**Kick-off: two-wheel differential drive rover with a fork lift**

A firm that hires out robot sets for engineering courses wants a small rover that students program to find, lift and move loads. Units arrive built, run several lessons a day, get knocked about and are repaired between hires. We plan 3,000 a year.

**Driving**
- At least 0.5 m/s on the level, and up a 5 degree ramp with the load on.
- Travel measured in steps of 0.5 mm or finer.
- Sees obstacles 0.1 to 1 m ahead while driving.
- Takes commands over classroom WiFi.

**Lifting**
- The load is a 50 g pallet, 50 mm long. Its opening is 45 mm wide and reaches 12 mm above the floor.
- Raise it at least 40 mm, level within 5 degrees.
- One fork tip should take a 20 N knock from any side without lasting damage.

**Power**
- One hour of mixed driving, averaging 6 W, on one charge. The firm's chargers take 11.1 V three-cell lithium packs, off the robot.

**Must fit**
- The hire case: 280 mm long, 110 mm wide, 120 mm high. At most 450 g.
- The courses' MKR-format plug-in boards: 25 x 61.5 mm, two rows of 14 pins at 2.54 mm pitch, rows 20.32 mm apart, holes 20.5 x 57 mm apart. Two boards at once.
- The overhead camera's marker card. It lies level above everything else on two upright tabs, each 10 mm long, 3 mm thick and 3 mm high, 64 mm apart between centres across the robot.

**Service and surroundings**
- Dry classrooms, 10 to 35 °C, with dust on the floor.
- A wheel, a damaged fork or the battery is changed in 10 minutes with hand tools.

We make training equipment. We have machining, sheet work, printing and assembly in house, and regular suppliers for mouldings, castings, rubber, springs, circuit boards, finishing and catalogue parts.

## Design

## What the pallet and the ramp ask

The rover should weigh about 380 g, so 430 g with the pallet.

- **Ramp:** 0.43 × 9.81 × sin 5° = 0.37 N. Accelerating at 1 m/s² adds 0.43 N. Each wheel, of 45 mm radius, needs 0.80 / 2 × 0.045 = 0.018 N m.
- **Lift:** the pallet's centre lies about 77 mm ahead of the fork's upper pivot. Whatever guides the fork must resist that moment.
- **Knock:** 20 N at one tip is 40 times the payload. It governs the fork.

## Where the weight sits, and how the fork stays level

| Choice | Taken | Alternative | Why it loses |
|---|---|---|---|
| Third support | Ball caster 83 mm ahead of the axle | Caster behind | The pallet, 167 mm ahead, would need the rover's own centre of mass 50 × 167 / 380 = 22 mm behind the axle, but fork, servo and sensor are all in front |
| Lift | Parallelogram, 36 mm links | Mast with rack | A half-turn servo needs a 25.5 mm pinion for 40 mm, plus two slides open to dust |
| Chassis | Flat plates, tabbed and screwed | One bent metal tray | A bend from a fall shifts axle and fork pivots together, and the whole tray is scrap |
| Wheel | 90 mm | 80 mm | The encoder boards' lower edges would drop from 36 to 31 mm, onto the battery |

With the caster in front, the loaded fork balances if the rover's centre of mass is 50 × 86 / 380 = 11 mm behind the ball. Battery, boards, motors and wheels all have their centres more than 70 mm behind it.

## Stacking everything between two side plates

The marker's tabs, 64 mm apart, set the side plates: 3 mm thick with 61 mm between them. From the floor up come:

- the bottom plate, 9 to 12 mm
- the battery, to 31 mm
- the motors, 40 to 50 mm
- the deck, 50 to 53 mm, with the motors clamped under it
- three boards, the highest connector at 93 mm
- the marker card, from 98.7 mm.

The motors lie back to back with 8 mm between their rear shafts. That puts the tyres' outer faces 93 mm apart.

## Wheel drives

Each wheel has a 12 V micro gearmotor with a 100:1 spur gearbox.

- **Torque:** 0.05 N m rated against 0.018 needed. The motor would stall at 0.13 N m and 0.75 A. The driver limits it to 0.36 A, about 0.06 N m. A jammed motor then heats by 0.36² × 16 Ω = 2.1 W; the carrier's firmware must cut it off before its ABS bracket softens, after a time still to be measured.
- **Speed:** 1,500 deg/s is 26.2 rad/s × 0.045 = 1.18 m/s unloaded.
- **Shaft:** half the loaded weight, 2 N, acts 7 mm outside the gearbox bush. The 3 mm shaft sees under 10 MPa.
- **Travel:** 12 counts per motor turn × 100 = 1,200 per wheel turn, or 283 / 1,200 = 0.24 mm.

The wheel's D-bore takes the torque on its flat, and three crush ribs hold it on. The shaft enters the ribs by 3.2 mm. A wheel set 2.5 mm further out would keep only 0.7 mm.

## Fork: links, servo and play

The links swing from 24 degrees below level to upright: 36 × (1 + sin 24°) = 50.6 mm. Upper links run inside the side plates and lower links outside, so they pass each other.

- **Servo:** pallet and carriage need (0.050 + 0.046) × 9.81 × 0.036 = 0.034 N m with level links. With an estimated 0.013 for friction that is 0.047, against 0.05 rated and 0.08 peak.
- **Guidance:** the servo arm lifts the rod in a slot, so the links alone set its path.
- **Play:** every link end runs on a steel bush, and the pivot screw tightens on the bush, not on the link. Four fits on a side leave a nominal 0.08 mm. At the floor the link lines are 10.5 mm apart, so the fork tips by 0.08 / 10.5 = 0.4 degrees.
- **Prong:** the blade is 3 x 3.5 mm at its root, a section modulus of 6.1 mm³. Acetal yields at about 65 MPa, so one tip would take only 65 × 6.1 / 64 = 6 N up or down, and about 5 N sideways, across its 3 mm. The prongs are therefore high-strength steel, which yields at 700 MPa: 20 N sideways puts 20 × 64 / 5.25 = 244 MPa on the root.

## Materials and processes at 3,000 a year

| Pieces | Material | Process | What it asks of the shape |
|---|---|---|---|
| Bottom plate, deck, 2 side plates, servo plate, sensor plate, 2 keepers, servo arm, 2 carriage sides, cross plate | Acrylic, 3 mm | Laser cut; pivot holes reamed | Flat; tabs, and loose nut slots, since a forced nut cracks acrylic |
| 4 lift links | Acetal, 3 mm | Laser cut; holes reamed | Flat; run dry on their bushes |
| 2 prongs | High-strength steel S700MC, 3 mm | Laser cut, deburred, blackened | Flat; rounded corners at the tips |
| Rod | Stainless steel 303 | Sawn, ends turned | Plain 3 mm bar |
| 8 pivot bushes | 11SMnPb30 steel | Turned, blackened | Diameters cut in one chucking |
| 2 wheels, 2 motor brackets | ABS | Injection moulded | Draft, even walls |
| Caster cup | Acetal | Injection moulded | Slit skirt that springs over the ball |
| 2 tyres | Silicone | Compression moulded | Bore 1% small, stretched on |
| Motor carrier, controller, inertial shield, 2 encoder boards | FR4 | Etched, placed, soldered | Controller and shield keep the MKR outline |

Bought: gearmotors, magnet discs, micro servo and horn, ultrasonic module, WiFi module, 800 mAh battery with protection board, caster ball, collars, board spacers, strap, cable tie, switches, connectors and fasteners.

## Wires that never cross the fork

Nothing electrical sits on the moving carriage. Six wires from each encoder board rise through a slot in the deck to a side terminal. Servo and sensor leads are tied to the bottom plate and rise through a notch at the deck's left front; the battery leads use one on the right. The slide switch, rated 0.5 A, only works the gates of two transistors in the supply.

## Building and repairing it

1. Press in the bushes and hang the upper links on the side plates.
2. Screw motors and carrier to the deck; fit caster, sensor and battery to the bottom plate.
3. Screw the right side to the bottom plate, then the deck, then the left side. Each plate is fast before the next comes.
4. Lower in the servo plate, then build the carriage onto its links and push the rod through.
5. Plug in leads and boards, and press on the wheels.

A prong comes off with one M3 screw, a wheel with a pull, and the battery with its strap and plug.

## Check against the brief

- **Size:** met. 244 mm long with the links level, 93 wide, 102 high, within 280 × 110 × 120.
- **Mass:** met on estimate, 380 g of 450; to be weighed.
- **Speed and ramp:** met by calculation. At 0.018 N m the wheels still give about 1 m/s, against 0.5.
- **Travel steps:** met, 0.24 mm where 0.5 is allowed.
- **Pallet:** met. The lowered tips top out at 9 mm under the opening's 12, the fork is 28.5 mm wide in its 45, and 56 mm of blade is clear for 50.
- **Lift:** height and level met, about 44 mm (40 asked) after the blades touch the pallet, and within 2 degrees of level (5 asked). The servo needs 0.047 of its rated 0.05 N m, part of it estimated friction, so lifting the full load is to be tested.
- **20 N knock:** missed. The steel prongs stand it by calculation, but an upward knock of 20 N puts 20 × 0.036 = 0.7 N m on the servo, against 0.08 peak, and may strip its gears. Between servo horn and arm a sprung coupling must give way above the lift's 0.047 N m and below 0.08 N m and return to its place. Its spring, its stops and its room beside the arm are still to be worked out. The acrylic plates and the links behind the prongs are to be worked out, then tested at 20 N, first the cross plate, whose notches take 20 × 64 = 1,280 N mm sideways over 3 mm of thickness.
- **Seeing ahead:** partly missed. The module's usual range, 0.02 to 4 m, covers 0.1 to 1 m. The view is nearly clear with the fork empty on the floor or well raised, though echoes from the blades are to be tested. Between these the cross plate passes in front of the sensor, and a pallet carried low hides it. The motor carrier's firmware, which students don't rewrite, must hold the wheels still at every height between, so a pallet travels only well raised and students can't drive while lifting. Whether that suits the courses is to be asked of the firm. At full lift the pallet's feet hang 44 mm up, only 10 mm above the sensor's cans, so the lowest clear height is to be measured with the pallet on and off.
- **One hour:** met by calculation, 0.8 × 11.1 / 6 = 1.5 h.
- **Battery and marker:** met. The pack is 11.1 V, three-cell, charged off the robot; the tabs are 10 × 3 × 3 mm, 64 apart.
- **Boards:** open. Two fit at once, but the controller and the inertial shield fill the two board places, so a course's own board replaces one of them. The firm must say whether its two include the controller; a third place adds 13 mm of height.
- **WiFi:** not shown yet. The controller board carries a 2.4 GHz module, with its antenna at the board's front edge. Its reach from between the stacked boards is to be tested.
- **10-minute repairs, daily wear and knocks, dust and temperature:** to be tested.
- **Cost:** not costed.

Three more weak spots:

- The bushes are pressed only 2.6 mm deep into acrylic, which may creep and loosen them. If they slip in a test at 35 °C, they must be bonded in.
- The lowered prong roots clear the floor by about 1 mm, so the rover should travel with the fork well raised. Should they catch on the way to a pallet, the blades must sit higher.
- The wheels' crush ribs may lose grip after repeated removal; pull tests must show how many they stand.

The model that follows doesn't yet have the sprung coupling. I hold its release until the fork and its servo drive stand the 20 N, the sensor is shown to see under a raised pallet, and the firm has answered on the board places and on standing still while lifting; the carrier's firmware can follow, but before the first hire.

design.py (build123d, millimetres) builds the pieces and their assembly, and ends with product, the parts list, where each made piece names the folder of its shop programs. Its other words: bodies: what moves as one, the first standing still; joins: how the copies of a body hold; joints: a tree, each at 0 in the pose drawn; flexible: thin and springy; loops: pins that close a linkage; couples: gears, screws, belts and cables; rolls: how it runs on the floor; cables: drawn only; order: each copy with the way it comes from, and how far; show: about six seconds of the product at work; along: threaded on before the wire is fixed; yearly: how many are made in a year; spec: the ratings, loads, sizes and flows of such a product; drives: what moves each axis; tools: tool points with their payload; unit: two parts of one bought reducer or screw. Part 1 of 2:

FILE: design.py
"""Two-wheel with a fork lift: x along the axle, y forward, z up."""
from math import atan2, cos, degrees, radians, sin

from build123d import *


# ---- Plates and their joints
T = 3                       # of every plate
PLAY = 0.2                  # of a tab in its mortise
LEAD_IN, RELIEF = 0.5, 0.3  # chamfer of a tab; radius of a mortise's corner reliefs
TAB = 8
M3_HOLE, M2_HOLE = 3.2, 2.2
NUT_SEAT, NUT_SLOT, SCREW_SLOT = 6, (5.7, 2.6), 9.6  # cross slot for an ISO 4032 M3 nut on an M3 x 12 screw
NUT_FLATS, NUT_H = 5.5, 2.4
NIB_R, NIB_BITE = 0.5, 0.1  # nibs in a seat, which grip a sensor can
INNER = 30.5                # inner faces of the side plates
OUTER = INNER + T
BASE_Z, DECK_Z = 9, 50      # undersides of bottom plate and deck

# ---- Wheels
WHEEL_D, WHEEL_W, TRACK = 90, 10, 83
AXLE_Z = WHEEL_D / 2
RIM_D, RIM_BORE, CROWN_D, CROWN_W = 80, 76.6, 86.5, 6.5
RIM_WALL, RIM_WEB = 1.6, 2  # the crown stands on a web, for even walls
SPOKES, SPOKE_W, SPOKE_T, SPOKE_ANGLE = 6, 6.6, 4.8, -20
SPOKE_SLOT = (15.5, 34, 2.3)  # from, to, width
SPOKE_EDGE, SPOKE_BLEND = 0.5, 1.5  # radii of a spoke's edges, and all round its end at the rim
HUB_D, BOSS_D, BOSS_END = 13.6, 6.6, 6.8
HUB_HOLE, HUB_PAIR, HUB_RING = 3, 12.7, 19.05  # clearance for 4-40 screws
HUB_POCKET = (25, 4.4)      # coring of the hub's inner face
SHOULDER_R = 1.4
TYRE_STRETCH = 0.01         # the tyre is moulded this much smaller than its seat
DRAFT = 1
SHUT_OFF = 4                # draft of the motor bracket's open ends, where the mould shuts steel on steel

# ---- Gearmotors: 10 x 12 micro metal gearmotor with a 3 mm D-shaft
RATIO = 100
MOTOR_X, MOTOR_W, MOTOR_H = 33.8, 12, 10
GEARBOX_L, CAN_L, CAP_L, REAR_BOSS_L, REAR_SHAFT_L = 9, 13.8, 1.2, 1.2, 4.5
GEAR_PLATE, MID_PLATE = 0.8, 5.1
SHAFT_D, SHAFT_FLAT, SHAFT_L, SHAFT_PLAY = 3, 2.5, 9.27, 0.05
RIB_R, RIB_BITE, RIB_L = 0.2, 0.05, 4  # crush ribs at the outer end of the wheel's bore: about 50 N on or off
MOTOR_L = GEARBOX_L + CAN_L + CAP_L + REAR_BOSS_L
MOTOR_TABS = [(-3.5, 0), (3.5, 0)]
BRACKET_X, BRACKET_L, BRACKET_WALL, BRACKET_EAR, BRACKET_HOLES = 24.2, 12, 1.6, 3.6, 20.5
CLAMP_GAP = 0.2             # above the bracket's ears, so that its screws squeeze the motor against the deck
ENCODER_W, ENCODER_TOP, ENCODER_BOTTOM, ENCODER_T = 13.4, 4.9, -9, 0.8
ENCODER_PADS = [(2 * k - 5, -7.4) for k in range(6)]
MAGNET_D, MAGNET_T = 9, 2

# ---- Side plate: corners as (y, z, radius)
FIN_Z, FIN_TAB = 98.7, (37, 47)
SIDE = [(-14, 5.5, 4), (95, 5.5, 3), (95, 18, 3), (33, 73.9, 4), (64.5, FIN_Z, 4), (24.3, FIN_Z, 10), (-26.2, 53.3, 10)]
BASE_TABS, BASE_SCREW = (4, 22, 58), 73
DECK_TABS, DECK_SCREW = (-13, 16, 39), 28

# ---- Deck and bottom plate
DECK_REAR, DECK_FRONT, DECK_TAIL, DECK_CLIP = -43.7, 46, 14, -24.2
WIRE_SLOT = (13, -15, 12, 5)  # x, y, length, width
LEAD_NOTCHES = [(-24, -4.5), (12.5, 21)]  # from, to
LEAD_NOTCH_Y = 40
BASE_REAR, BASE_FRONT, TONGUE_W, TONGUE_FRONT = -3, 92, 24, 112
CASTER_Y, BALL_D, CUP_D, CUP_HOLES, CUP_FLANGE, CUP_MOUTH, CUP_TOP = 83, 9.525, 12.6, 19, 2, 3.2, 11
SKIRT_WALL, SKIRT_SLITS, SKIRT_SLIT, PUSH_HOLE = 1, 4, 1.8, 3  # the cup's fingers, and the hole to push the ball out by
BATTERY_W, BATTERY_L, BATTERY_H, BATTERY_REAR, SLEEVE, SLEEVE_W = 29.4, 56, 19, -17, 0.3, 27.6
PROTECTION_T, POWER_EXIT, BALANCE_EXIT = 3.4, (8.5, 10), (0, 14)  # the pack's protection board, and (x, z) where its two leads leave the sleeve
BALANCE_W, BALANCE_T, BALANCE_L, BALANCE_PITCH = 12.3, 4.1, 7.5, 2.5  # JST XH plug, 4 ways
STRAP_Y, STRAP_W, STRAP_T = 22, 12, 1
LEAD_D, TIE_X, TIE_Y, TIE_SPAN, TIE_W = 0.9, -11.5, 60, 11, 2.5  # servo and sensor leads, tied down clear of the fork
WIRE_BEND = 2.8             # of the drive wires
DRIVER_HOLE = 5             # under the front board screws

# ---- Fork: a parallelogram, with its pivots as (y, z)
LINK_L, LINK_W, LINK_ANGLE = 36, 7.5, -17
LIFT_RANGE = [-7, 90 - LINK_ANGLE]  # of the servo's 180 degrees: below, the prongs meet the floor; above, the carriage meets the fins
UPPER_PIVOT, LOWER_PIVOT = Vector(55.5, 47), Vector(82.6, 23.4)
LINK = Vector(LINK_L, 0).rotate(Axis.Z, LINK_ANGLE)
ROD_AT, CARRIAGE_PIVOT = UPPER_PIVOT + LINK, LOWER_PIVOT + LINK
# Each end of a link runs on a bush that is pressed into its plate; the pivot screw and its nut tighten on the bush, not on the link.
# The four running fits on a side leave 0.08 in all, which tips the lowered fork by 0.4 degrees: its tips stay 3.3 above the floor, its roots 1.
PIVOT_HOLE, END_PLAY = 4, 0.3  # reamed H7, in links and plates
JOURNAL_D, JOURNAL_L = PIVOT_HOLE - 0.04, T + END_PLAY
SPIGOT_D, SPIGOT_L = PIVOT_HOLE + 0.02, T - 0.4
BUSH_BORE, BUSH_LEAD, BUSH_LEAD_L = 3.1, 0.1, 0.3
FLANGE_D, FLANGE_T = 6, 1   # keeps the link off its plate, so that it can't wedge there
LINK_GAP, BUSH_END = FLANGE_T + END_PLAY / 2, FLANGE_T + JOURNAL_L
ARM_SLOT = 3.8              # the servo arm only lifts the rod; the links guide it
ROD_D, ROD_L, ROD_CHAMFER = 3, 90, 0.4
COLLAR_D, COLLAR_L, COLLAR_BORE, COLLAR_CHAMFER = 10, 5, 3.1, 0.3
SET_SCREW_WAY = Vector(0, 1, 0).rotate(Axis.X, 30)  # forward and up, where nothing stands before the key
CARRIAGE_ARM_W, CARRIAGE_FRONT, CARRIAGE_BOTTOM, CARRIAGE_TOP = 9.5, 138.5, 6.3, 24
CARRIAGE_STEP = (128.5, 18.5)
CROSS_Y, CROSS_TOP, CROSS_NOTCH, CROSS_SCREW = 133, 22.8, 19.8, 11.5
CROSS_TAB = (18.5, 4)       # height and length
PRONG_X, PRONG_TIP, PRONG_ROOT_Z, PRONG_TIP_Z = 12.75, 197, (5.5, 9), (8.2, 10.5)
HOOK_L, HOOK_TOP = 2.6, 13
HEEL_L, PRONG_SCREW = 12, HOOK_TOP + 3.3  # the upright of a prong behind the cross plate; screw and driver pass over the hook

# ---- Servo: 23 x 12 x 27 micro servo, ear holes 28 apart
SERVO_X, SERVO_L, SERVO_W, SERVO_CASE_H, SERVO_H = 21, 22.6, 12, 22.5, 27
SERVO_EAR_H, SERVO_EAR_T, SERVO_HOLES, SERVO_OFFSET = 16, 2.5, 28, 5.4
SPLINE_D, SPLINE_L, HORN_H, HORN_T, HORN_HOLES = 4.8, 3.2, 32, 1.6, (9, 15)
SERVO_EAR_X = SERVO_X - SERVO_EAR_H
# The plate lies on the spline's side of the ears: the servo goes in spline first, and its lead never enters the window
SERVO_PLATE_X, SERVO_PLATE_FRONT, SERVO_PLATE_TOP = SERVO_EAR_X - SERVO_EAR_T - T, 66, 60
SERVO_PLATE_TABS, SMALL_TAB = (49, 63), 4
SERVO_Z = UPPER_PIVOT.Y - SERVO_OFFSET
ARM_X = SERVO_X - HORN_H - T

# ---- Ultrasonic module
SENSOR_Y, SENSOR_Z, SENSOR_W, SENSOR_H = 102.6, 26, 46, 20
CAN_D, CAN_H, CAN_PITCH = 16, 12, 26
SENSOR_PLATE_Y, SEAT_WALL = 106.2, 2.6
SEAT_NIBS = (-8, -105, 157)  # degrees round the right can: the nib on the springy horn presses it against the other two
KEEPERS, KEEPER_REAR, KEEPER_FRONT, KEEPER_TOP, KEEPER_LAP = (7, -7), 99.5, 111.5, 19, 15
KEEPER_POST = 22.5          # top of the post that the board's back lies on
SENSOR_CHIPS = [(-15, -1), (0, -0.5), (17.5, -1.5)]
SENSOR_PARTS = [(-17.5, 8.3), (-14, 8.6), (-20.6, 4.6), (8, 4.4), (18.8, 6), (8, -2), (-8, 3), (-8, -2)]
SENSOR_CAPACITOR = (-17.8, 5.6)
SENSOR_JOINTS = [(s * x, y) for s in (1, -1) for x, y in ((CAN_PITCH / 2, 4.8), (CAN_PITCH / 2, -6.5), (2.4, 6))]  # solder on the legs of cans and crystal
SENSOR_SOCKET = (0, 2.6 - SENSOR_H / 2, 180)  # JST PH; pin 1, the supply, lies at the left as seen from the cans

# ---- Boards: places are (x, y) from the middle of the rear edge; Arduino MKR outline, holes and header rows
PCB_T, PCB_R, STACK_Y = 1.6, 2.3, -41.4
MKR_W, MKR_L, MKR_HOLE = 25, 61.5, 2.25
MKR_HOLES = [(x, y) for x in (10.25, -10.25) for y in (2.25, 59.25)]
PITCH, PIN, ROW_PINS = 2.54, 0.64, 14
CONTACT = PIN - 0.04        # a socket contact grips its pin
ROWS = [(10.16, 38.1), (-10.16, 38.1)]
SOCKET_H, STRIP_H = 8.9, 2.5
SPACER_D, SPACER_H = 6.3, 6
CARRIER_W, CARRIER_L = 50, 80
CARRIER_HOLES = [(x, y) for x in (22.5, -22.5) for y in (2.5, 77.5)]
CARRIER_Z = DECK_Z + T + SPACER_H
CONTROLLER_Z = CARRIER_Z + PCB_T + SOCKET_H + STRIP_H
SHIELD_Z = CONTROLLER_Z + PCB_T + SOCKET_H + STRIP_H
TERMINAL_PITCH, TERMINAL_H, TERMINAL_FRONT, TERMINAL_ENTRY = 3.5, 8.5, 3.7, 3
SIDE_TERMINALS = [(21.2, 19.8, 90), (-21.2, 19.8, -90)]  # x, y, turn
POWER_TERMINAL = (1.2, 76, 180)
HEADERS = [(21.7 * s, 39.6 + 10 * k, -90 * s) for s in (1, -1) for k in range(4)]
SERVO_HEADER = HEADERS[4]
HEADER_BASE, SERVO_PLUG_H = 3.2, 9
BATTERY_HEADER, BATTERY_PLUG_H, BATTERY_NOSE = (16.5, 76.6, 0), 12, 7
CRIMP_W = 1.4               # of the battery plug's contacts
I2C_HEADER, I2C_PITCH, I2C_PLUG_FOOT, I2C_PLUG_TOP = (-6.5, 67.6, 180), 2, 1.5, 8
I2C_PINS = ["+3V3", "SCL", "SDA", "GND"]  # from pin 1, at both ends of the sensor lead
SWITCH = (-12.2, 76.4, 0)
USB, CELL_SOCKET = (0, 2.4, 0), (9, 14.6, 90)
RADIO_W, RADIO_L = 13.2, 16.6
RADIO = (0, MKR_L - RADIO_L / 2, 0)  # its antenna lies at the board's front edge
SHIELD_HEADER, RESET_BUTTON = (0, 8.6, 0), (0, 49, 0)

UP = (Align.CENTER, Align.CENTER, Align.MIN)
DOWN = (Align.CENTER, Align.CENTER, Align.MAX)
CUT = Mode.SUBTRACT


# ======== Shared features
def outline(corners):
    """A face through corners (x, y) or (x, y, radius)."""
    with BuildSketch() as face:
        with BuildLine():
            Polyline(*[c[:2] for c in corners], close=True)
        make_face()
        for x, y, radius in (c for c in corners if len(c) == 3):
            fillet(face.vertices().sort_by_distance((x, y, 0))[0], radius)
    return face.sketch if face.face().normal_at().Z > 0 else mirror(face.sketch, Plane.XY, mode=Mode.PRIVATE)


def both_sides(half):
    """The corners of a right half, followed by those of its mirror image."""
    return half + [(-c[0], *c[1:]) for c in reversed(half)]


def tab(length=TAB):
    """A tab that stands out of an edge toward +x."""
    h = length / 2
    return outline([(0, -h), (T - LEAD_IN, -h), (T, LEAD_IN - h), (T, h - LEAD_IN), (T - LEAD_IN, h), (0, h)])


def mortise(length=TAB, width=T):
    with BuildSketch() as hole:
        Rectangle(length + PLAY, width + PLAY)
        with GridLocations(length + PLAY - RELIEF, width + PLAY - RELIEF, 2, 2):
            Circle(RELIEF)
    return hole.sketch


def nut_slot():
    """The cross slot for a screw that enters an edge from +x. The nut slips in freely, and the slot keeps it from turning."""
    with BuildSketch() as slot:
        Rectangle(SCREW_SLOT, M3_HOLE, align=(Align.MAX, Align.CENTER))
        with Locations((-NUT_SEAT, 0)):
            Rectangle(NUT_SLOT[1], NUT_SLOT[0], align=(Align.MAX, Align.CENTER))
    return slot.sketch


def on_edges(places):
    """Places on the right and left edges of a plate between the sides, with +x pointing out."""
    return [Location((s * INNER, p), 90 - 90 * s) for s in (1, -1) for p in places]


def d_bore():
    """A slip fit on the 3 mm D-shaft, whose flat carries the torque."""
    with BuildSketch() as section:
        Circle((SHAFT_D + SHAFT_PLAY) / 2)
        with Locations((0, SHAFT_FLAT - SHAFT_D / 2 + SHAFT_PLAY / 2)):
            Rectangle(SHAFT_D, SHAFT_D, align=(Align.CENTER, Align.MIN), mode=CUT)
    return section.sketch


def pins(count, pitch=PITCH, place=(0, 0, 0)):
    """The pins of a row about its middle, for a part at place (x, y, turn)."""
    x, y, turn = place
    steps = [(k - (count - 1) / 2) * pitch for k in range(count)]
    return [(x + s * cos(radians(turn)), y + s * sin(radians(turn))) for s in steps]


ROW_HOLES = [p for x, y in ROWS for p in pins(ROW_PINS, PITCH, (x, y, 90))]


# ======== Laser-cut plates
def make_side_plate():
    with BuildPart() as plate:
        with BuildSketch():
            add(outline(SIDE))
            with Locations((FIN_TAB[0], FIN_Z)):  # takes the camera marker
                Rectangle(FIN_TAB[1] - FIN_TAB[0], T, align=Align.MIN)
            with Locations(*[(y, BASE_Z + T / 2) for y in BASE_TABS], *[(y, DECK_Z + T / 2) for y in DECK_TABS]):
                add(mortise(), mode=CUT)
            with Locations((0, AXLE_Z)):
                add(mortise(MOTOR_W + PLAY, MOTOR_H + PLAY), mode=CUT)
            with Locations((BASE_SCREW, BASE_Z + T / 2), (DECK_SCREW, DECK_Z + T / 2)):
                Circle(M3_HOLE / 2, mode=CUT)
            with Locations(UPPER_PIVOT, LOWER_PIVOT):
                Circle(PIVOT_HOLE / 2, mode=CUT)
        extrude(amount=T)
    return plate.part


def make_deck():
    with BuildPart() as plate:
        with BuildSketch():
            add(outline(both_sides([(DECK_TAIL, DECK_REAR, 8), (INNER, DECK_CLIP), (INNER, DECK_FRONT)])))
            with Locations(*on_edges(DECK_TABS)):
                add(tab())
            with Locations(*on_edges([DECK_SCREW])):
                add(nut_slot(), mode=CUT)
            with Locations(*[(x, y + STACK_Y) for x, y in MKR_HOLES]):
                Circle(M2_HOLE / 2, mode=CUT)
            with GridLocations(2 * BRACKET_X, BRACKET_HOLES, 2, 2):
                Circle(M2_HOLE / 2, mode=CUT)
            x, y, length, width = WIRE_SLOT
            with Locations((x, y), (-x, y)):
                SlotOverall(length, width, mode=CUT)
            for start, end in LEAD_NOTCHES:
                with Locations((start, LEAD_NOTCH_Y)):
                    RectangleRounded(end - start, 10, 1.5, align=Align.MIN, mode=CUT)
            with Locations((SERVO_PLATE_X + T / 2, DECK_FRONT)):  # for the servo plate's tab
                add(mortise(T, 2 * T), mode=CUT)
        extrude(amount=T)
    return plate.part


def make_bottom_plate():
    with BuildPart() as plate:
        with BuildSketch():
            add(outline(both_sides([(INNER, BASE_REAR), (INNER, BASE_FRONT, 2), (TONGUE_W / 2, BASE_FRONT, 4), (TONGUE_W / 2, TONGUE_FRONT, 2)])))
            with Locations(*on_edges(BASE_TABS)):
                add(tab())
            with Locations(*on_edges([BASE_SCREW])):
                add(nut_slot(), mode=CUT)
            with Locations(*[(s * (BATTERY_W + T) / 2, STRAP_Y) for s in (1, -1)]):
                RectangleRounded(T, STRAP_W + 2, 1, mode=CUT)
            with Locations(*[(TIE_X + s * (TIE_SPAN + STRAP_T) / 2, TIE_Y) for s in (1, -1)]):
                RectangleRounded(T, TIE_W + 1, 1, mode=CUT)
            with Locations(*[(x, y + STACK_Y) for x, y in MKR_HOLES if y + STACK_Y > BASE_REAR]):
                Circle(DRIVER_HOLE / 2, mode=CUT)
            with Locations((0, CASTER_Y)):
                Circle((CUP_D + PLAY) / 2, mode=CUT)
                with GridLocations(CUP_HOLES, 0, 2, 1):
                    Circle(M2_HOLE / 2, mode=CUT)
            with Locations(*[(SERVO_PLATE_X + T / 2, y) for y in SERVO_PLATE_TABS]):
                add(mortise(T, SMALL_TAB), mode=CUT)
            with Locations(*[(x, SENSOR_Y) for x in KEEPERS]):
                add(mortise(T, SMALL_TAB), mode=CUT)
            with Locations((SERVO_PLATE_X + T / 2, UPPER_PIVOT.X), (0, SENSOR_PLATE_Y + T / 2)):
                Circle(M3_HOLE / 2, mode=CUT)
        extrude(amount=T)
    return plate.part


def make_servo_plate():
    foot = BASE_Z + T
    with BuildPart() as plate:
        with BuildSketch():
            add(outline([(DECK_FRONT, foot), (SERVO_PLATE_FRONT, foot), (SERVO_PLATE_FRONT, SERVO_PLATE_TOP, 5), (DECK_FRONT, SERVO_PLATE_TOP, 5)]))
            with Locations(*[Location((y, foot), -90) for y in SERVO_PLATE_TABS]):
                add(tab(SMALL_TAB))
            with Locations(Location((DECK_FRONT, DECK_Z + T / 2), 180)):
                add(tab(T))
            with Locations(Location((UPPER_PIVOT.X, foot), -90)):
                add(nut_slot(), mode=CUT)
            with Locations((UPPER_PIVOT.X, SERVO_Z)):
                Rectangle(SERVO_W + PLAY, SERVO_L + PLAY, mode=CUT)
                with GridLocations(0, SERVO_HOLES, 1, 2):
                    Circle(M2_HOLE / 2, mode=CUT)
        extrude(amount=T)
    return plate.part


def make_sensor_plate():
    foot, seat = BASE_Z + T, CAN_D / 2 + SEAT_WALL
    with BuildPart() as plate:
        with BuildSketch():
            with Locations((CAN_PITCH / 2, SENSOR_Z), (-CAN_PITCH / 2, SENSOR_Z)):
                Circle(seat)
            add(outline(both_sides([(TONGUE_W / 2 - 1, foot), (TONGUE_W / 2 - 1, SENSOR_Z + 5)])))
            # each seat embraces more than half of its can, and stays below the module's top edge
            add(outline(both_sides([(CAN_PITCH, foot), (CAN_PITCH, SENSOR_Z), (CAN_PITCH / 2, SENSOR_Z), (CAN_PITCH / 2, SENSOR_Z + 4.2)])), mode=Mode.INTERSECT)
            with Locations((CAN_PITCH / 2, SENSOR_Z), (-CAN_PITCH / 2, SENSOR_Z)):
                Circle((CAN_D + PLAY) / 2, mode=CUT)
            nibs = [Vector(CAN_D / 2 - NIB_BITE + NIB_R, 0).rotate(Axis.Z, a) + (CAN_PITCH / 2, SENSOR_Z) for a in SEAT_NIBS]
            with Locations(*both_sides([(p.X, p.Y) for p in nibs])):
                Circle(NIB_R)
            with Locations(*[(x, foot) for x in KEEPERS]):  # clear of the keepers, so that the plate stands on its feet
                Rectangle(T + PLAY, 2 * (KEEPER_LAP + PLAY - foot), mode=CUT)
            with Locations(Location((0, foot), -90)):
                add(nut_slot(), mode=CUT)
        extrude(amount=T)
    return plate.part


def make_sensor_keeper():
    """Laps under the sensor plate, which keeps it in its mortise. The edge of the module's board stands in its slot, against the post."""
    foot, edge = BASE_Z + T, SENSOR_Z - SENSOR_H / 2
    with BuildPart() as keeper:
        with BuildSketch():
            add(outline([(KEEPER_REAR, foot), (KEEPER_FRONT, foot), (KEEPER_FRONT, KEEPER_TOP, 1), (SENSOR_Y, KEEPER_TOP),
                         (SENSOR_Y, KEEPER_POST, LEAD_IN), (KEEPER_REAR, KEEPER_POST, 1)]))
            with Locations(Location((SENSOR_Y, foot), -90)):
                add(tab(SMALL_TAB))
            with Locations((SENSOR_Y, edge - 2 * PLAY)):
                Rectangle(PCB_T + PLAY, SENSOR_H, align=Align.MIN, mode=CUT)
            with Locations((SENSOR_PLATE_Y + T / 2, KEEPER_LAP)):
                Rectangle(T + PLAY, SENSOR_H, align=(Align.CENTER, Align.MIN), mode=CUT)
        extrude(amount=T)
    return keeper.part


def make_lift_link():
    with BuildPart() as link:
        with BuildSketch():
            with Locations((LINK_L / 2, 0)):
                SlotCenterToCenter(LINK_L, LINK_W)
            with Locations((0, 0), (LINK_L, 0)):
                Circle(PIVOT_HOLE / 2, mode=CUT)
        extrude(amount=T)
    return link.part


def make_servo_arm():
    with BuildPart() as arm:
        with BuildSketch():
            with Locations((LINK_L / 2, 0)):
                SlotCenterToCenter(LINK_L, LINK_W + 1)
            Circle(2.1, mode=CUT)  # pilots on the head of the horn screw
            with Locations(*[(r, 0) for r in HORN_HOLES]):
                Circle(M2_HOLE / 2, mode=CUT)
            with Locations((LINK_L, 0)):
                SlotOverall(ARM_SLOT, ROD_D + PLAY, mode=CUT)
        extrude(amount=T)
    return arm.part


def make_carriage_side():
    way = (CARRIAGE_PIVOT - ROD_AT).normalized()
    half = way.rotate(Axis.Z, 90) * CARRIAGE_ARM_W / 2
    upper, lower = ROD_AT + half, ROD_AT - half
    step_y, step_z = CARRIAGE_STEP
    knee = upper + way * (step_z - upper.Y) / way.Y
    heel = lower + way * (CARRIAGE_BOTTOM - lower.Y) / way.Y
    with BuildPart() as plate:
        with BuildSketch():
            add(outline([(lower.X, lower.Y), (heel.X, heel.Y, 4), (CARRIAGE_FRONT, CARRIAGE_BOTTOM, 1), (CARRIAGE_FRONT, CARRIAGE_TOP, 1),
                         (step_y, CARRIAGE_TOP, 1.5), (step_y, step_z, 1), (knee.X, knee.Y, 2), (upper.X, upper.Y)]))
            with Locations(ROD_AT):
                Circle(CARRIAGE_ARM_W / 2)
            with Locations(ROD_AT, CARRIAGE_PIVOT):
                Circle(PIVOT_HOLE / 2, mode=CUT)
            with Locations((CROSS_Y + T / 2, CROSS_SCREW)):
                Circle(M3_HOLE / 2, mode=CUT)
            with Locations((CROSS_Y + T / 2, CROSS_TAB[0])):
                add(mortise(T, CROSS_TAB[1]), mode=CUT)
        extrude(amount=T)
    return plate.part


def make_cross_plate():
    notch, slot = PRONG_X + (T + PLAY) / 2, PRONG_X - (T + PLAY) / 2
    root = PRONG_ROOT_Z[1] + PLAY
    with BuildPart() as plate:
        with BuildSketch():
            add(outline(both_sides([(slot, CARRIAGE_BOTTOM), (slot, root), (notch, root), (notch, CARRIAGE_BOTTOM), (INNER, CARRIAGE_BOTTOM),
                                    (INNER, CROSS_TOP), (notch, CROSS_TOP), (notch, CROSS_NOTCH)])))
            with Locations(*on_edges([CROSS_TAB[0]])):
                add(tab(CROSS_TAB[1]))
            with Locations(*on_edges([CROSS_SCREW])):
                add(nut_slot(), mode=CUT)
            with Locations((PRONG_X, PRONG_SCREW), (-PRONG_X, PRONG_SCREW)):
                Circle(M3_HOLE / 2, mode=CUT)
        extrude(amount=T)
    return plate.part


def make_prong():
    """Its upright hooks over the cross plate from behind, and its blade passes under it."""
    rear, front, hook = CROSS_Y - HEEL_L, CROSS_Y + T, PRONG_TIP - HOOK_L
    with BuildPart() as prong:
        with BuildSketch():
            add(outline([(rear, PRONG_ROOT_Z[0], 3), (front, PRONG_ROOT_Z[0]), (PRONG_TIP, PRONG_TIP_Z[0], 0.5), (PRONG_TIP, HOOK_TOP, 0.5),
                         (hook, HOOK_TOP, 0.5), (hook, PRONG_TIP_Z[1], 0.5), (front, PRONG_ROOT_Z[1]), (CROSS_Y, PRONG_ROOT_Z[1]),
                         (CROSS_Y, CROSS_NOTCH), (front, CROSS_NOTCH), (front, CROSS_TOP), (rear, CROSS_TOP, 3)]))
            with Locations((CROSS_Y, PRONG_SCREW)):
                add(nut_slot(), mode=CUT)
        extrude(amount=T)
    return prong.part


# ======== Turned pieces
def make_rod():
    with BuildPart() as rod:
        Cylinder(ROD_D / 2, ROD_L)
        chamfer(rod.edges().filter_by(GeomType.CIRCLE), ROD_CHAMFER)
    return rod.part


def make_pivot_bush():
    """z = 0 lies on the plate: the spigot points to -z, the journal to +z."""
    bore, journal, spigot, flange = (d / 2 for d in (BUSH_BORE, JOURNAL_D, SPIGOT_D, FLANGE_D))
    with BuildPart() as bush:
        with BuildSketch(Plane.XZ):
            add(outline([(bore, -SPIGOT_L), (spigot - BUSH_LEAD, -SPIGOT_L), (spigot, BUSH_LEAD_L - SPIGOT_L), (spigot, 0), (flange, 0), (flange, FLANGE_T),
                         (journal, FLANGE_T), (journal, BUSH_END - BUSH_LEAD_L), (journal - BUSH_LEAD, BUSH_END), (bore, BUSH_END)]))
        revolve(axis=Axis.Z)
    return bush.part


# ======== Moulded pieces
def wheel_window():
    """The opening between two spokes, about the x axis."""
    apex = SPOKE_W / 2 / sin(radians(180 / SPOKES))
    far = Vector(RIM_D, 0).rotate(Axis.Z, 180 / SPOKES)
    return outline([(apex, 0, 1.5), (apex + far.X, -far.Y), (apex + far.X, far.Y)])


def make_wheel():
    lean = WHEEL_W / 2 * sin(radians(DRAFT))
    bore, rim, crown = RIM_BORE / 2, RIM_D / 2, CROWN_D / 2
    with BuildPart() as wheel:
        with BuildSketch():
            Circle(rim - 0.5)
            with PolarLocations(0, SPOKES, start_angle=180 / SPOKES):
                add(wheel_window(), mode=CUT)
            start, end, width = SPOKE_SLOT
            with PolarLocations((start + end) / 2, SPOKES):
                RectangleRounded(end - start, width, 0.9, mode=CUT)
        extrude(amount=SPOKE_T / 2, taper=DRAFT)
        fillet([e for e in wheel.faces().sort_by(Axis.Z)[-1].edges() if (e @ 0.5).length < bore], SPOKE_EDGE)
        with BuildSketch(Plane.XZ):
            add(outline([(bore, 0), (crown, 0), (crown - lean, CROWN_W / 2, 0.5), (crown - RIM_WALL + lean, CROWN_W / 2), (crown - RIM_WALL, RIM_WEB / 2, 0.6),
                         (rim + lean, RIM_WEB / 2, 0.6), (rim, WHEEL_W / 2), (bore + lean, WHEEL_W / 2, 0.5)]))
        revolve(axis=Axis.Z)
        fillet([e for e in wheel.edges(Select.NEW) if (e @ 0.5).Z > 0.1], SPOKE_BLEND)
        mirror(about=Plane.XY)
        with BuildSketch(Plane.XY.offset(-SPOKE_T / 2)):
            with PolarLocations(0, SPOKES // 2, angular_range=180):
                RectangleRounded(*HUB_POCKET, 1)
            Circle(HUB_D / 2 - 1.4)
        extrude(amount=SPOKE_T / 2, taper=DRAFT, mode=CUT)
        with BuildSketch():
            Circle(BOSS_D / 2)
        extrude(amount=-BOSS_END, taper=DRAFT)
        with Locations((HUB_PAIR / 2, 0), (-HUB_PAIR / 2, 0), *[Vector(HUB_RING / 2, 0).rotate(Axis.Z, a) for a in (60, 120, 240, 300)]):
            Hole(HUB_HOLE / 2)
        extrude(d_bore(), amount=WHEEL_W, both=True, mode=CUT)
        with BuildSketch(Plane.XY.offset(SPOKE_T / 2)):  # the ribs alone grip the shaft
            with PolarLocations(SHAFT_D / 2 - RIB_BITE + RIB_R, 3, start_angle=30):
                Circle(RIB_R)
        extrude(amount=-RIB_L)
        with Locations((0, 0, -BOSS_END)):
            Cone(SHAFT_D / 2 + 0.4, 0.9, 1, align=UP, mode=CUT)
    return wheel.part


def make_tyre():
    r, w = WHEEL_D / 2, WHEEL_W / 2
    lip, groove = (d / 2 * (1 - TYRE_STRETCH) for d in (RIM_D, CROWN_D))
    with BuildPart() as tyre:
        with BuildSketch(Plane.XZ):
            half = [(r, w, SHOULDER_R), (RIM_D / 2, w), (lip, w - 0.8), (lip, CROWN_W / 2), (groove, CROWN_W / 2, 0.5)]
            add(outline(half + [(c[0], -c[1], *c[2:]) for c in reversed(half)]))
        revolve(axis=Axis.Z)
    return tyre.part


def bracket_blank():
    """The motor bracket before the motor's room is taken out; z = 0 faces the deck."""
    width, height = MOTOR_W + 2 * BRACKET_WALL + 0.6, MOTOR_H - CLAMP_GAP + BRACKET_WALL
    with BuildPart() as blank:
        with BuildSketch(Plane.XZ):
            Trapezoid(width, height, 90 - DRAFT, align=(Align.CENTER, Align.MIN))
        extrude(amount=BRACKET_L, both=True)
        with BuildSketch(Plane.YZ):
            Trapezoid(BRACKET_L, height, 90 - SHUT_OFF, align=(Align.CENTER, Align.MIN))
        extrude(amount=width, both=True, mode=Mode.INTERSECT)
        fillet(blank.edges().group_by(Axis.Z)[1], 0.8)
        fillet(blank.faces().sort_by(Axis.Z)[-1].edges(), 0.6)
        with BuildSketch():
            SlotCenterToCenter(BRACKET_HOLES, 7)
        extrude(amount=BRACKET_EAR, taper=DRAFT)
        fillet(blank.edges().filter_by(Axis.Y).filter_by_position(Axis.Z, BRACKET_EAR - PLAY, BRACKET_EAR + PLAY), 0.3)
        with BuildSketch(Plane.XY.offset(BRACKET_EAR)):  # seats of two ISO 4032 M2 nuts
            with GridLocations(BRACKET_HOLES, 0, 2, 1):
                RegularPolygon(2.03, 6, major_radius=False, rotation=30)
        extrude(amount=-1.6, mode=CUT)
        with GridLocations(BRACKET_HOLES, 0, 2, 1):
            Hole(M2_HOLE / 2)
    return blank.part


def bracket_room():
    """The motor's room, less two ribs that enter between the middle and rear gearbox plates."""
    gap = GEARBOX_L - 2 * GEAR_PLATE - MID_PLATE
    rib_y = MOTOR_X - BRACKET_X - MID_PLATE - GEAR_PLATE - gap / 2
    with BuildPart() as room:
        with BuildSketch(Plane.XZ):
            Trapezoid(MOTOR_W + 0.4, MOTOR_H - CLAMP_GAP, 90 - 0.6, align=(Align.CENTER, Align.MIN))
        extrude(amount=BRACKET_L, both=True)
        with BuildSketch():
            with Locations((MOTOR_W / 2 + 0.4, rib_y), (-MOTOR_W / 2 - 0.4, rib_y)):
                Rectangle(1.7, gap - 0.3)
        extrude(amount=MOTOR_H, taper=-0.6, mode=CUT)
    return room.part


def make_motor_bracket():
    with BuildPart() as bracket:
        add(bracket_blank())
        add(bracket_room(), mode=CUT)
    return bracket.part


BALL_SEAT_R = BALL_D / 2 + 0.08
BALL_SEAT_Z = BALL_D - BALL_SEAT_R + 0.03


def cup_blank():
    """The caster cup before its room, slits and holes; z = 0 is the floor."""
    flange, r, skirt = BASE_Z - CUP_FLANGE, CUP_D / 2, BALL_SEAT_R + SKIRT_WALL
    with BuildPart() as blank:
        with BuildSketch(Plane.XZ):
            add(outline([(0, CUP_MOUTH), (skirt - 0.1, CUP_MOUTH), (skirt, flange), (r, flange), (r, BASE_Z), (r - 0.1, BASE_Z + 0.6), (r - 3.2, CUP_TOP), (0, CUP_TOP)]))
        revolve(axis=Axis.Z)
        with BuildSketch(Plane.XY.offset(flange)):
            SlotCenterToCenter(CUP_HOLES, 6)
            Circle(r + 1.2)
        extrude(amount=CUP_FLANGE, taper=DRAFT)
        fillet(blank.faces().filter_by(Plane.XY).sort_by(Axis.Z)[1].inner_wires()[0].edges(), 0.5)
    return blank.part


def cup_room():
    """The ball's seat, opened out above its middle so that the fingers stay thin to their roots, and the slits between them."""
    flange, centre = BASE_Z - CUP_FLANGE, Vector(0, BALL_SEAT_Z)
    bottom, lip, middle, shoulder, crown, top = (centre + Vector(BALL_SEAT_R, 0).rotate(Axis.Z, a) for a in (-90, -45, 0, 50, 70, 90))
    with BuildPart() as room:
        with BuildSketch(Plane.XZ):
            with BuildLine():
                ThreePointArc(bottom, lip, middle)
                Polyline(middle, (BALL_SEAT_R - 0.04, flange), shoulder)
                ThreePointArc(shoulder, crown, top)
                Line(top, bottom)
            make_face()
        revolve(axis=Axis.Z)
        with BuildSketch(Plane.XY.offset(CUP_MOUTH)):
            with PolarLocations(0, SKIRT_SLITS // 2, angular_range=180):
                Rectangle(2 * CUP_D, SKIRT_SLIT)
        extrude(amount=flange - CUP_MOUTH, taper=2 * DRAFT)
    return room.part


def make_caster_cup():
    """Four fingers spring over the ball with about 25 N and close 0.3 behind it; a pin through the roof pushes it out."""
    with BuildPart() as cup:
        add(cup_blank())
        add(cup_room(), mode=CUT)
        Hole(PUSH_HOLE / 2)
        with GridLocations(CUP_HOLES, 0, 2, 1):
            Hole(M2_HOLE / 2)
    return cup.part


# ======== Bare circuit boards
def board(width, length, holes):
    """holes: {diameter: places}."""
    with BuildPart() as pcb:
        with BuildSketch():
            RectangleRounded(width, length, PCB_R, align=(Align.CENTER, Align.MIN))
            for d, places in holes.items():
                with Locations(*places):
                    Circle(d / 2, mode=CUT)
        extrude(amount=PCB_T)
    return pcb.part


def make_motor_carrier():
    terminals = [p for place in SIDE_TERMINALS for p in pins(8, TERMINAL_PITCH, place)] + pins(4, TERMINAL_PITCH, POWER_TERMINAL)
    headers = [p for place in HEADERS for p in pins(3, PITCH, place)]
    return board(CARRIER_W, CARRIER_L, {M3_HOLE: CARRIER_HOLES, MKR_HOLE: MKR_HOLES, 1.2: terminals + headers,
                                        1: ROW_HOLES + pins(2, PITCH, BATTERY_HEADER), 0.8: pins(3, PITCH, SWITCH), 0.75: pins(4, I2C_PITCH, I2C_HEADER)})


def make_controller_board():
    return board(MKR_W, MKR_L, {MKR_HOLE: MKR_HOLES, 1: ROW_HOLES})


def make_inertial_shield():
    return board(MKR_W, MKR_L, {MKR_HOLE: MKR_HOLES, 1: ROW_HOLES + pins(4, PITCH, SHIELD_HEADER)})


def make_encoder_board():
    with BuildPart() as pcb:
        with BuildSketch():
            with Locations((0, ENCODER_BOTTOM)):
                RectangleRounded(ENCODER_W, ENCODER_TOP - ENCODER_BOTTOM, 1, align=(Align.CENTER, Align.MIN))
            Circle(1, mode=CUT)
            with Locations(*MOTOR_TABS):
                Circle(0.8, mode=CUT)
            with Locations(*ENCODER_PADS):
                Circle(0.45, mode=CUT)
        extrude(amount=ENCODER_T)
    return pcb.part


# ======== Bought: gearmotor (z = 0 is the gearbox face, the shaft points to +z)
GEAR_PINS = [(3.1, 1.4), (-3.1, -1.4)]
GEARBOX_POSTS = [(4.2, -3.2), (-4.2, 3.2)]


def can_section():
    with BuildSketch() as section:
        Circle(MOTOR_W / 2)
        Rectangle(MOTOR_W, MOTOR_H, mode=Mode.INTERSECT)
    return section.sketch


def make_gearbox_frame():
    with BuildPart() as frame:
        for depth in (0, MID_PLATE, GEARBOX_L - GEAR_PLATE):
            with BuildSketch(Plane.XY.offset(-depth)):
                RectangleRounded(MOTOR_W, MOTOR_H, 0.6)
            extrude(amount=-GEAR_PLATE)
        with Locations(*GEARBOX_POSTS):
            Cylinder(1.1, GEARBOX_L, align=DOWN)
            Cylinder(1.1, 0.3, align=DOWN, mode=CUT)
        Cylinder(1.95, 0.6, align=UP)  # output bush
        with Locations((0, 0, 1)):
            Cylinder(SHAFT_D / 2 + 0.02, 1 + GEAR_PLATE + MID_PLATE, align=DOWN, mode=CUT)
        Hole(1.2)
        with Locations(*GEAR_PINS):
            Hole(0.5)
        with GridLocations(9, 0, 2, 1):  # M1.6
            Cylinder(0.8, GEAR_PLATE, align=DOWN, mode=CUT)
    return frame.part


def make_gear_cluster():
    # Stacked gear and pinion pairs on their pin; the teeth are left plain
    with BuildPart() as cluster:
        Cylinder(0.5, GEARBOX_L, align=DOWN)
        for depth, radius, width in ((1, 0.8, 1.5), (2.5, 1.9, 0.7), (3.2, 0.9, 1), (4.2, 1.9, 0.7), (6.1, 0.9, 1), (7.1, 2.1, 0.7)):
            with Locations((0, 0, -depth)):
                Cylinder(radius, width, align=DOWN)
    return cluster.part


def make_output_shaft():
    with BuildPart() as shaft:
        with Locations((0, 0, SHAFT_L)):
            Cylinder(SHAFT_D / 2, SHAFT_L + MID_PLATE + 0.6, align=DOWN)
        chamfer(shaft.edges().sort_by(Axis.Z)[-1], 0.3)
        with Locations((0, SHAFT_FLAT - SHAFT_D / 2, 0.8)):
            Box(SHAFT_D, 1, SHAFT_L, align=(Align.CENTER, Align.MIN, Align.MIN), mode=CUT)
        with Locations((0, 0, -GEAR_PLATE - 0.1)):  # output gear
            Cylinder(2.5, 1.4, align=DOWN)
    return shaft.part


def make_motor_can():
    with BuildPart() as can:
        extrude(can_section(), amount=-CAN_L)
        Hole(0.53)
        with Locations((0, 0, -1)):  # room of the armature
            Cylinder(3.8, CAN_L - 1.6, align=DOWN, mode=CUT)
        with Locations(*[(x, s * MOTOR_H / 2, -CAN_L / 2) for x in (1.8, -1.8) for s in (1, -1)]):  # magnet stakes
            Box(0.8, 0.5, 5, mode=CUT)
    return can.part


def make_brush_cap():
    with BuildPart() as cap:
        extrude(can_section(), amount=-CAP_L)
        Cylinder(2.5, CAP_L + REAR_BOSS_L, align=DOWN)
        with Locations(*MOTOR_TABS):
            Box(0.3, 1.5, CAP_L + REAR_BOSS_L + ENCODER_T, align=DOWN)
        Hole(0.53)
    return cap.part


def make_motor_rotor():
    with BuildPart() as rotor:
        with Locations((0, 0, -MID_PLATE - GEAR_PLATE)):
            Cylinder(0.5, MOTOR_L + REAR_SHAFT_L - MID_PLATE - GEAR_PLATE, align=DOWN)
            Cylinder(1.1, 2.1, align=DOWN)  # pinion
        with Locations((0, 0, -GEARBOX_L - 1.1)):  # armature
            Cylinder(3.5, CAN_L - 1.8, align=DOWN)
    return rotor.part


def make_magnet_disc():
    with BuildPart() as disc:
        Cylinder(MAGNET_D / 2, MAGNET_T, align=UP)
        Hole(0.495)
    return disc.part


# ======== Bought: servo (z = 0 is its bottom, the spline stands on the z axis, the case runs toward +x)
def make_servo_case():
    with BuildPart() as case:
        with BuildSketch():
            with Locations((SERVO_OFFSET, 0)):
                RectangleRounded(SERVO_L, SERVO_W, 0.8)
        extrude(amount=SERVO_CASE_H)
        with BuildSketch(Plane.XY.offset(SERVO_EAR_H)):
            with Locations((SERVO_OFFSET, 0)):
                RectangleRounded(SERVO_HOLES + 4.4, SERVO_W, 0.8)
                with GridLocations(SERVO_HOLES, 0, 2, 1):
                    Circle(M2_HOLE / 2, mode=CUT)
        extrude(amount=SERVO_EAR_T)
        with BuildSketch(Plane.XY.offset(SERVO_CASE_H)):
            Circle(5.8)
            with Locations((6, 0)):
                Circle(2.7)
        extrude(amount=SERVO_H - SERVO_CASE_H)
        with Locations((0, 0, SERVO_H)):
            Cylinder(SPLINE_D / 2 + 0.03, 4, align=DOWN, mode=CUT)
            with Locations((0, 0, -4)):
                Cylinder(4.3, 1.7, align=DOWN, mode=CUT)
    return case.part


def make_servo_spline():
    # The 21 teeth that carry the torque into the horn are left plain
    with BuildPart() as spline:
        with Locations((0, 0, SERVO_H + SPLINE_L)):
            Cylinder(SPLINE_D / 2, SPLINE_L + 5, align=DOWN)
            Cylinder(1, 5, align=DOWN, mode=CUT)
        with Locations((0, 0, SERVO_H - 4.1)):  # output gear
            Cylinder(4.1, 1.5, align=DOWN)
    return spline.part


def make_servo_horn():
    with BuildPart() as horn:
        with BuildSketch(Plane.XY.offset(HORN_H)):
            with Locations((HORN_HOLES[1] / 2, 0)):
                SlotCenterToCenter(HORN_HOLES[1], 5.6)
        extrude(amount=-HORN_T)
        with Locations((0, 0, HORN_H)):
            Cylinder(3.5, HORN_H - SERVO_H - 0.5, align=DOWN)
        Cylinder(SPLINE_D / 2 - 0.02, SERVO_H + SPLINE_L, align=UP, mode=CUT)
        with Locations((0, 0, HORN_H), *[(r, 0, HORN_H) for r in HORN_HOLES]):
            Hole(M2_HOLE / 2)
    return horn.part


# ======== Bought: ultrasonic module (z = 0 is the board's back, the cans point to -z), battery
def make_sensor_board():
    with BuildPart() as pcb:
        with BuildSketch():
            Rectangle(SENSOR_W, SENSOR_H)
            with GridLocations(SENSOR_W - 3.3, SENSOR_H - 2.8, 2, 2):
                Circle(0.9, mode=CUT)
        extrude(amount=-PCB_T)
        with BuildSketch(Plane.XY.offset(-PCB_T)):  # crystal
            with Locations((0, SENSOR_H / 2 - 2.8)):
                SlotOverall(10.5, 4)
        extrude(amount=-3.3)
        with Locations(Location(SENSOR_SOCKET[:2], SENSOR_SOCKET[2])):
            add(make_i2c_header(tail=PCB_T))
    return pcb.part


def make_sensor_can():
    with BuildPart() as can:
        Cylinder(CAN_D / 2, CAN_H, align=DOWN)
        fillet(can.edges().sort_by(Axis.Z)[0], 0.6)
        with Locations((0, 0, -CAN_H)):
            Cylinder(CAN_D / 2 - 1.6, 0.9, align=UP, mode=CUT)
    return can.part


def make_sensor_mesh():
    with BuildPart() as mesh:
        Cylinder(CAN_D / 2 - 1.6, 0.4, align=DOWN)
    return mesh.part


def make_sensor_chip():
    with BuildPart() as chip:
        Box(3.9, 8.8, 1.6, align=UP)
        with GridLocations(0, 1.27, 1, 7):
            Box(6, 0.4, 0.5, align=UP)
    return chip.part


def make_sensor_resistor():
    with BuildPart() as resistor:
        Box(2.4, 1.3, 0.7, align=UP)
    return resistor.part


def make_sensor_capacitor():
    with BuildPart() as capacitor:
        Box(1.3, 2, 0.9, align=UP)
    return capacitor.part


def make_sensor_joint():
    with BuildPart() as joint:
        Cone(0.9, 0.35, 0.9, align=UP)
    return joint.part


POWER_PADS, BALANCE_PADS = pins(2, PITCH, (*POWER_EXIT, 0)), pins(4, BALANCE_PITCH, (*BALANCE_EXIT, 0))
CELLS_END = Plane.XZ.offset(SLEEVE + PROTECTION_T - BATTERY_L)


def cell_tabs():
    """The cells' own terminals, which come through the protection board: the four taps and the plus lead. The minus lead starts behind its switches."""
    with BuildSketch() as tabs:
        with Locations(*BALANCE_PADS, POWER_PADS[1]):
            Rectangle(1.6, 0.8)
    return tabs.sketch


def make_battery_cells():
    cell = (BATTERY_H - 2 * SLEEVE) / 3
    with BuildPart() as cells:
        with BuildSketch(Plane.XZ.offset(-SLEEVE)):
            with Locations(*[(0, SLEEVE + cell * (k + 0.5)) for k in range(3)]):
                RectangleRounded(BATTERY_W, cell, 0.8)
        extrude(amount=2 * SLEEVE + PROTECTION_T - BATTERY_L)
        with BuildSketch(CELLS_END):
            add(cell_tabs())
        extrude(amount=-PCB_T)
    return cells.part


def make_battery_board():
    """The pack's own protection board, on the cells' tabs: its switches cut off a flat, overcharged, shorted or hot pack."""
    with BuildPart() as pcb:
        with BuildSketch(CELLS_END):
            with Locations((0, BATTERY_H / 2)):
                Rectangle(BATTERY_W - 3, BATTERY_H - 2)
            add(cell_tabs(), mode=CUT)
        extrude(amount=-PCB_T)
        with Locations(CELLS_END):
            with Locations((-3, 6), (3, 6), (-9, 10)):  # two switches and the cell monitor
                Box(5, 4, PROTECTION_T, align=DOWN)
            with Locations((-9, 5)):  # thermistor
                Box(2, 1.2, PCB_T + 0.8, align=DOWN)
    return pcb.part


def make_battery_sleeve():
    with BuildPart() as sleeve:
        with BuildSketch(Plane.YZ):
            with Locations((BATTERY_L / 2, BATTERY_H / 2)):
                Rectangle(BATTERY_L, BATTERY_H)
                Rectangle(BATTERY_L - 2 * SLEEVE, BATTERY_H - 2 * SLEEVE, mode=CUT)
        extrude(amount=SLEEVE_W / 2, both=True)
        with BuildSketch(Plane.XZ.offset(-BATTERY_L)):  # for the leads
            with Locations(POWER_EXIT):
                SlotCenterToCenter(PITCH, 2)
            with Locations(BALANCE_EXIT):
                SlotCenterToCenter(3 * BALANCE_PITCH, 1.6)
        extrude(amount=SLEEVE, mode=CUT)
    return sleeve.part


def make_strap(corners, width):
    """A band drawn tight round the bottom plate and what lies on it; corners: the right half of that, from the plate's underside up."""
    with BuildPart() as strap:
        with BuildSketch(Plane.XZ):
            held = outline(both_sides(corners))
            offset(held, STRAP_T)
            add(held, mode=CUT)
        extrude(amount=width / 2, both=True)
    return strap.part


def make_battery_strap():
    """Holds the pack, and the balance plug on top of it."""
    top = T + BATTERY_H
    return make_strap([(BATTERY_W / 2, 0), (BATTERY_W / 2, top - 0.6), (SLEEVE_W / 2, top), (BALANCE_W / 2, top + BALANCE_T)], STRAP_W)


def make_cable_tie():
    with BuildPart() as tie:
        add(make_strap([(TIE_SPAN / 2, 0), (TIE_SPAN / 2, T + LEAD_D)], TIE_W))
        with Locations((TIE_SPAN / 2, 0, T + LEAD_D)):  # head
            Box(4.5, 4.5, 3.5, align=UP)
    return tie.part


# ======== Bought: connectors and switches (z = 0 is the board's top, pins lie along x, wires enter from -y)
def make_terminal(ways):
    with BuildPart() as block:
        with BuildSketch(Plane.YZ):
            add(outline([(-TERMINAL_FRONT, 0), (3.4, 0), (3.4, TERMINAL_H), (-2.2, TERMINAL_H), (-TERMINAL_FRONT, 4.8)]))
        extrude(amount=ways * TERMINAL_PITCH / 2, both=True)
        with Locations(*pins(ways, TERMINAL_PITCH)):
            Cylinder(0.55, PCB_T + 1.2, align=DOWN)
            with Locations((0, 0, TERMINAL_H)):  # screw well, slot and test window
                Cylinder(1.45, 2, align=DOWN, mode=CUT)
                Box(0.6, 2.4, 2.7, align=DOWN, mode=CUT)
                with Locations((0, 2.5)):
                    Box(2.4, 0.7, 1, align=DOWN, mode=CUT)
            with Locations(Location((0, -TERMINAL_FRONT, TERMINAL_ENTRY), (-90, 0, 0))):
                Cylinder(0.8, 2, align=UP, mode=CUT)
    return block.part


def make_locking_header():
    with BuildPart() as header:
        Box(3 * PITCH, 5.8, HEADER_BASE, align=UP)
        with BuildSketch(Plane.XZ.offset(1.8)):
            add(outline(both_sides([(2.6, 0), (2.6, 10.4, 0.8)])))
        extrude(amount=1.1)
        with Locations(*[(x, y, -PCB_T - 1.2) for x, y in pins(3)]):
            Box(PIN, PIN, 11.8, align=UP)
    return header.part


def make_socket(tail):
    with BuildPart() as socket:
        Box(ROW_PINS * PITCH, PITCH, SOCKET_H, align=UP)
        with Locations(*pins(ROW_PINS)):
            Box(PIN, PIN, tail, align=DOWN)
            with Locations((0, 0, SOCKET_H)):
                Box(CONTACT, PIN, 6.5, align=DOWN, mode=CUT)
    return socket.part


def make_header_strip():
    with BuildPart() as strip:
        Box(ROW_PINS * PITCH, PITCH, STRIP_H, align=DOWN)
        with Locations(*pins(ROW_PINS)):
            Box(CONTACT, PIN, STRIP_H, align=DOWN, mode=CUT)
    return strip.part

def make_shield_pins():
    """A row of header pins as soldered; z = 0 is the shield's top."""
    with BuildPart() as row:
        with Locations(*[(x, y, 1.2) for x, y in pins(ROW_PINS)]):
            Box(PIN, PIN, 1.2 + PCB_T + STRIP_H + 6, align=DOWN)
    return row.part


def battery_key(play=0):
    """Section of the battery plug's nose: two clipped corners let it in one way round only."""
    w, d = 2.7 + play, 1.4 + play
    return outline(both_sides([(w, -d), (w, d - 0.9), (w - 0.9, d)]))


def make_battery_header():
    with BuildPart() as header:
        Box(6.4, 3.8, STRIP_H + BATTERY_NOSE, align=UP)
        with BuildSketch(Plane.XY.offset(STRIP_H)):
            add(battery_key(0.05))
        extrude(amount=BATTERY_NOSE, mode=CUT)
        with Locations(*pins(2)):
            Box(PIN, PIN, STRIP_H, align=UP, mode=CUT)
    return header.part


def make_battery_pin():
    with BuildPart() as pin:
        with Locations((0, 0, -PCB_T - 1.2)):
            Box(PIN, PIN, PCB_T + 1.2 + STRIP_H + 6, align=UP)
    return pin.part


def make_battery_contact():
    """Crimped on its wire at the top; grips the header's pin below."""
    with BuildPart() as contact:
        Box(CRIMP_W, CRIMP_W, BATTERY_PLUG_H, align=UP)
        Box(CONTACT, CONTACT, 6.2, align=UP, mode=CUT)
    return contact.part


def make_plug(section, ways, height, pitch=PITCH):
    """A crimp housing: pins enter from below, wires from above."""
    with BuildPart() as plug:
        extrude(section, amount=height)
        with Locations(*pins(ways, pitch)):
            Box(CONTACT, CONTACT, min(6.2, height - 1.5), align=UP, mode=CUT)
            with Locations((0, 0, height)):
                Cylinder(pitch / 3, 1, align=DOWN, mode=CUT)
    return plug.part


def make_battery_plug():
    with BuildPart() as plug:
        extrude(battery_key(), amount=BATTERY_NOSE)
        with Locations((0, 0, BATTERY_NOSE)):
            Box(6.6, 4, BATTERY_PLUG_H - BATTERY_NOSE, align=UP)
        with Locations(*pins(2)):
            Box(CRIMP_W, CRIMP_W, BATTERY_PLUG_H, align=UP, mode=CUT)
    return plug.part


def make_servo_plug():
    """Deeper on one side of its contacts: turned round, it stands on the header's wall."""
    return make_plug(outline(both_sides([(1.5 * PITCH, -1.7), (1.5 * PITCH, 2.9)])), 3, SERVO_PLUG_H)


def make_i2c_plug():
    """JST PH, 4 ways: its key enters the slot in the header's wall."""
    section = outline(both_sides([(2.4, -2.2), (2.4, -1.6), (4.3, -1.6), (4.3, 1.6)]))
    return make_plug(section, 4, I2C_PLUG_TOP - I2C_PLUG_FOOT, I2C_PITCH)


def make_balance_plug():
    half, back = BALANCE_W / 2, BALANCE_T / 2
    return make_plug(outline(both_sides([(half, -back), (half, back)])), 4, BALANCE_L, BALANCE_PITCH)


def make_i2c_header(tail=PCB_T + 1.2):
    """JST PH, 4 pins, with the slot for its plug's key."""
    with BuildPart() as header:
        Box(9.9, 4.5, 6, align=UP)
        with Locations((0, 0, I2C_PLUG_FOOT)):
            Box(8.7, 3.3, 6, align=UP, mode=CUT)
            Box(5, 3, 6, align=(Align.CENTER, Align.MAX, Align.MIN), mode=CUT)
        with Locations(*pins(4, I2C_PITCH)):
            Box(0.5, 0.5, tail, align=DOWN)
            Box(PIN, PIN, 5.5, align=UP)
    return header.part


def make_power_switch():
    with BuildPart() as switch:
        Box(10, 2.5, 6.4, align=UP)
        with Locations((-0.8, 0, 6.4)):  # at "on"
            Box(2, 1.2, 2, align=UP)
        with Locations(*pins(3)):
            Box(0.6, 0.4, PCB_T + 1.2, align=DOWN)
    return switch.part


def make_usb_socket():
    """USB micro-B receptacle: opening 6.9 x 1.85."""
    with BuildPart() as usb:
        with BuildSketch(Plane.XZ.offset(3)):
            add(outline(both_sides([(2.8, 0, 0.4), (3.75, 1, 0.4), (3.75, 2.45, 0.5)])))
        extrude(amount=-5.4)
        with BuildSketch(Plane.XZ.offset(3)):
            add(outline(both_sides([(2.7, 0.3), (3.45, 1.1), (3.45, 2.15)])))
            with Locations((0, 1.5)):
                Rectangle(5, 0.6, mode=CUT)
        extrude(amount=-3.6, mode=CUT)
        with Locations((2.3, -1, 2.3), (-2.3, -1, 2.3)):  # latch windows
            Box(0.7, 1, 0.6, mode=CUT)
    return usb.part


def make_cell_socket():
    """JST PH side-entry socket for a single cell; unused in the rover."""
    with BuildPart() as socket:
        Box(7.9, 6, 5.5, align=UP)
        with Locations((0, -1, 1)):
            Box(5.9, 4.6, 3.6, align=UP, mode=CUT)
        with Locations(*[(x, 0, 2.8) for x, _ in pins(2, 2)]):
            Box(0.5, 3.4, 0.5)
        with Locations((2, -0.6, 5.5), (-2, -0.6, 5.5)):  # latch windows
            Box(0.6, 2, 1, align=DOWN, mode=CUT)
    return socket.part


def make_radio_module():
    """WiFi module: the antenna is printed on its board, in front of the can."""
    with BuildPart() as module:
        Box(RADIO_W, RADIO_L, 0.8, align=UP)
        with Locations((0, -2.6, 0.8)):
            Box(12, 10.6, 1.6, align=UP)
    return module.part


def make_shield_header():
    with BuildPart() as header:
        Box(4 * PITCH, 3.2, 6.2, align=UP)
        with Locations((0, -5.6)):  # latch tongue
            Box(7.4, 8.4, 1.1, align=UP)
        with Locations(*pins(4)):
            Box(PIN, PIN, PCB_T + 1.2, align=DOWN)
            with Locations((0, -5.2, 3.1)):
                Box(PIN, 7.4, PIN)
            with Locations((0, 1.3, 6.2)):
                Box(1.2, 1.2, 2.5, align=DOWN, mode=CUT)
    return header.part


def make_reset_button():
    with BuildPart() as button:
        Box(3.3, 3.3, 1.9, align=UP)
        Cylinder(1, 3.9, align=UP)
    return button.part


# ======== Bought: fasteners
def make_pan_screw(d, length):
    """ISO 7045, cross recess."""
    r, head = {2: (2, 1.6), 3: (2.8, 2.4)}[d]
    with BuildPart() as screw:
        with BuildSketch(Plane.XZ):
            with BuildLine():
                Polyline((0.57 * r, head), (0, head), (0, -length), (0.38 * d, -length), (d / 2, 0.12 * d - length), (d / 2, 0), (r, 0), (r, 0.45 * head))
                RadiusArc((0.57 * r, head), (r, 0.45 * head), 0.6 * r)
            make_face()
        revolve(axis=Axis.Z)
        with BuildSketch(Plane.XY.offset(head)):
            Rectangle(0.9 * d, 0.22 * d)
            Rectangle(0.22 * d, 0.9 * d)
        extrude(amount=-0.55 * head, mode=CUT)
    return screw.part


def make_nut(d, nylon=False):
    """ISO 4032, or ISO 10511 with its nylon ring."""
    flats, height = {2: (4, 1.6), 3: (NUT_FLATS, NUT_H)}[d]
    with BuildPart() as nut:
        with BuildSketch():
            RegularPolygon(flats / 2, 6, major_radius=False)
        extrude(amount=height)
        if nylon:
            with Locations((0, 0, height)):
                Cone(2.6, 2.2, 1.6, align=UP)
        Hole(d / 2)
    return nut.part


def make_set_screw():
    """ISO 4026 M3 x 3."""
    with BuildPart() as screw:
        Cylinder(1.5, 3, align=DOWN)
        chamfer(screw.edges().sort_by(Axis.Z)[0], 0.36)
        with BuildSketch():
            RegularPolygon(0.75, 6, major_radius=False)
        extrude(amount=-1.2, mode=CUT)
    return screw.part


def make_collar():
    with BuildPart() as collar:
        Cylinder(COLLAR_D / 2, COLLAR_L)
        Hole(COLLAR_BORE / 2)
        chamfer(collar.edges().filter_by(GeomType.CIRCLE), COLLAR_CHAMFER)
        with BuildSketch(Plane.YZ):  # M3
            Circle(1.5)
        extrude(amount=COLLAR_D, mode=CUT)
    return collar.part


def make_board_spacer():
    """Tapped M2 right through, so that it holds its screw in the deck before the carrier comes."""
    with BuildPart() as spacer:
        Cylinder(SPACER_D / 2, SPACER_H, align=UP)
        Hole(1)
    return spacer.part


def make_caster_ball():
    with BuildPart() as ball:
        Sphere(BALL_D / 2)
    return ball.part


# ======== Places
X, Y, Z = Vector(1, 0, 0), Vector(0, 1, 0), Vector(0, 0, 1)
SIDES = (1, -1)  # right, left


def facing(point, axis, across):
    """A piece at point, with its z along axis and its x along across."""
    return Plane(point, x_dir=across, z_dir=axis).location
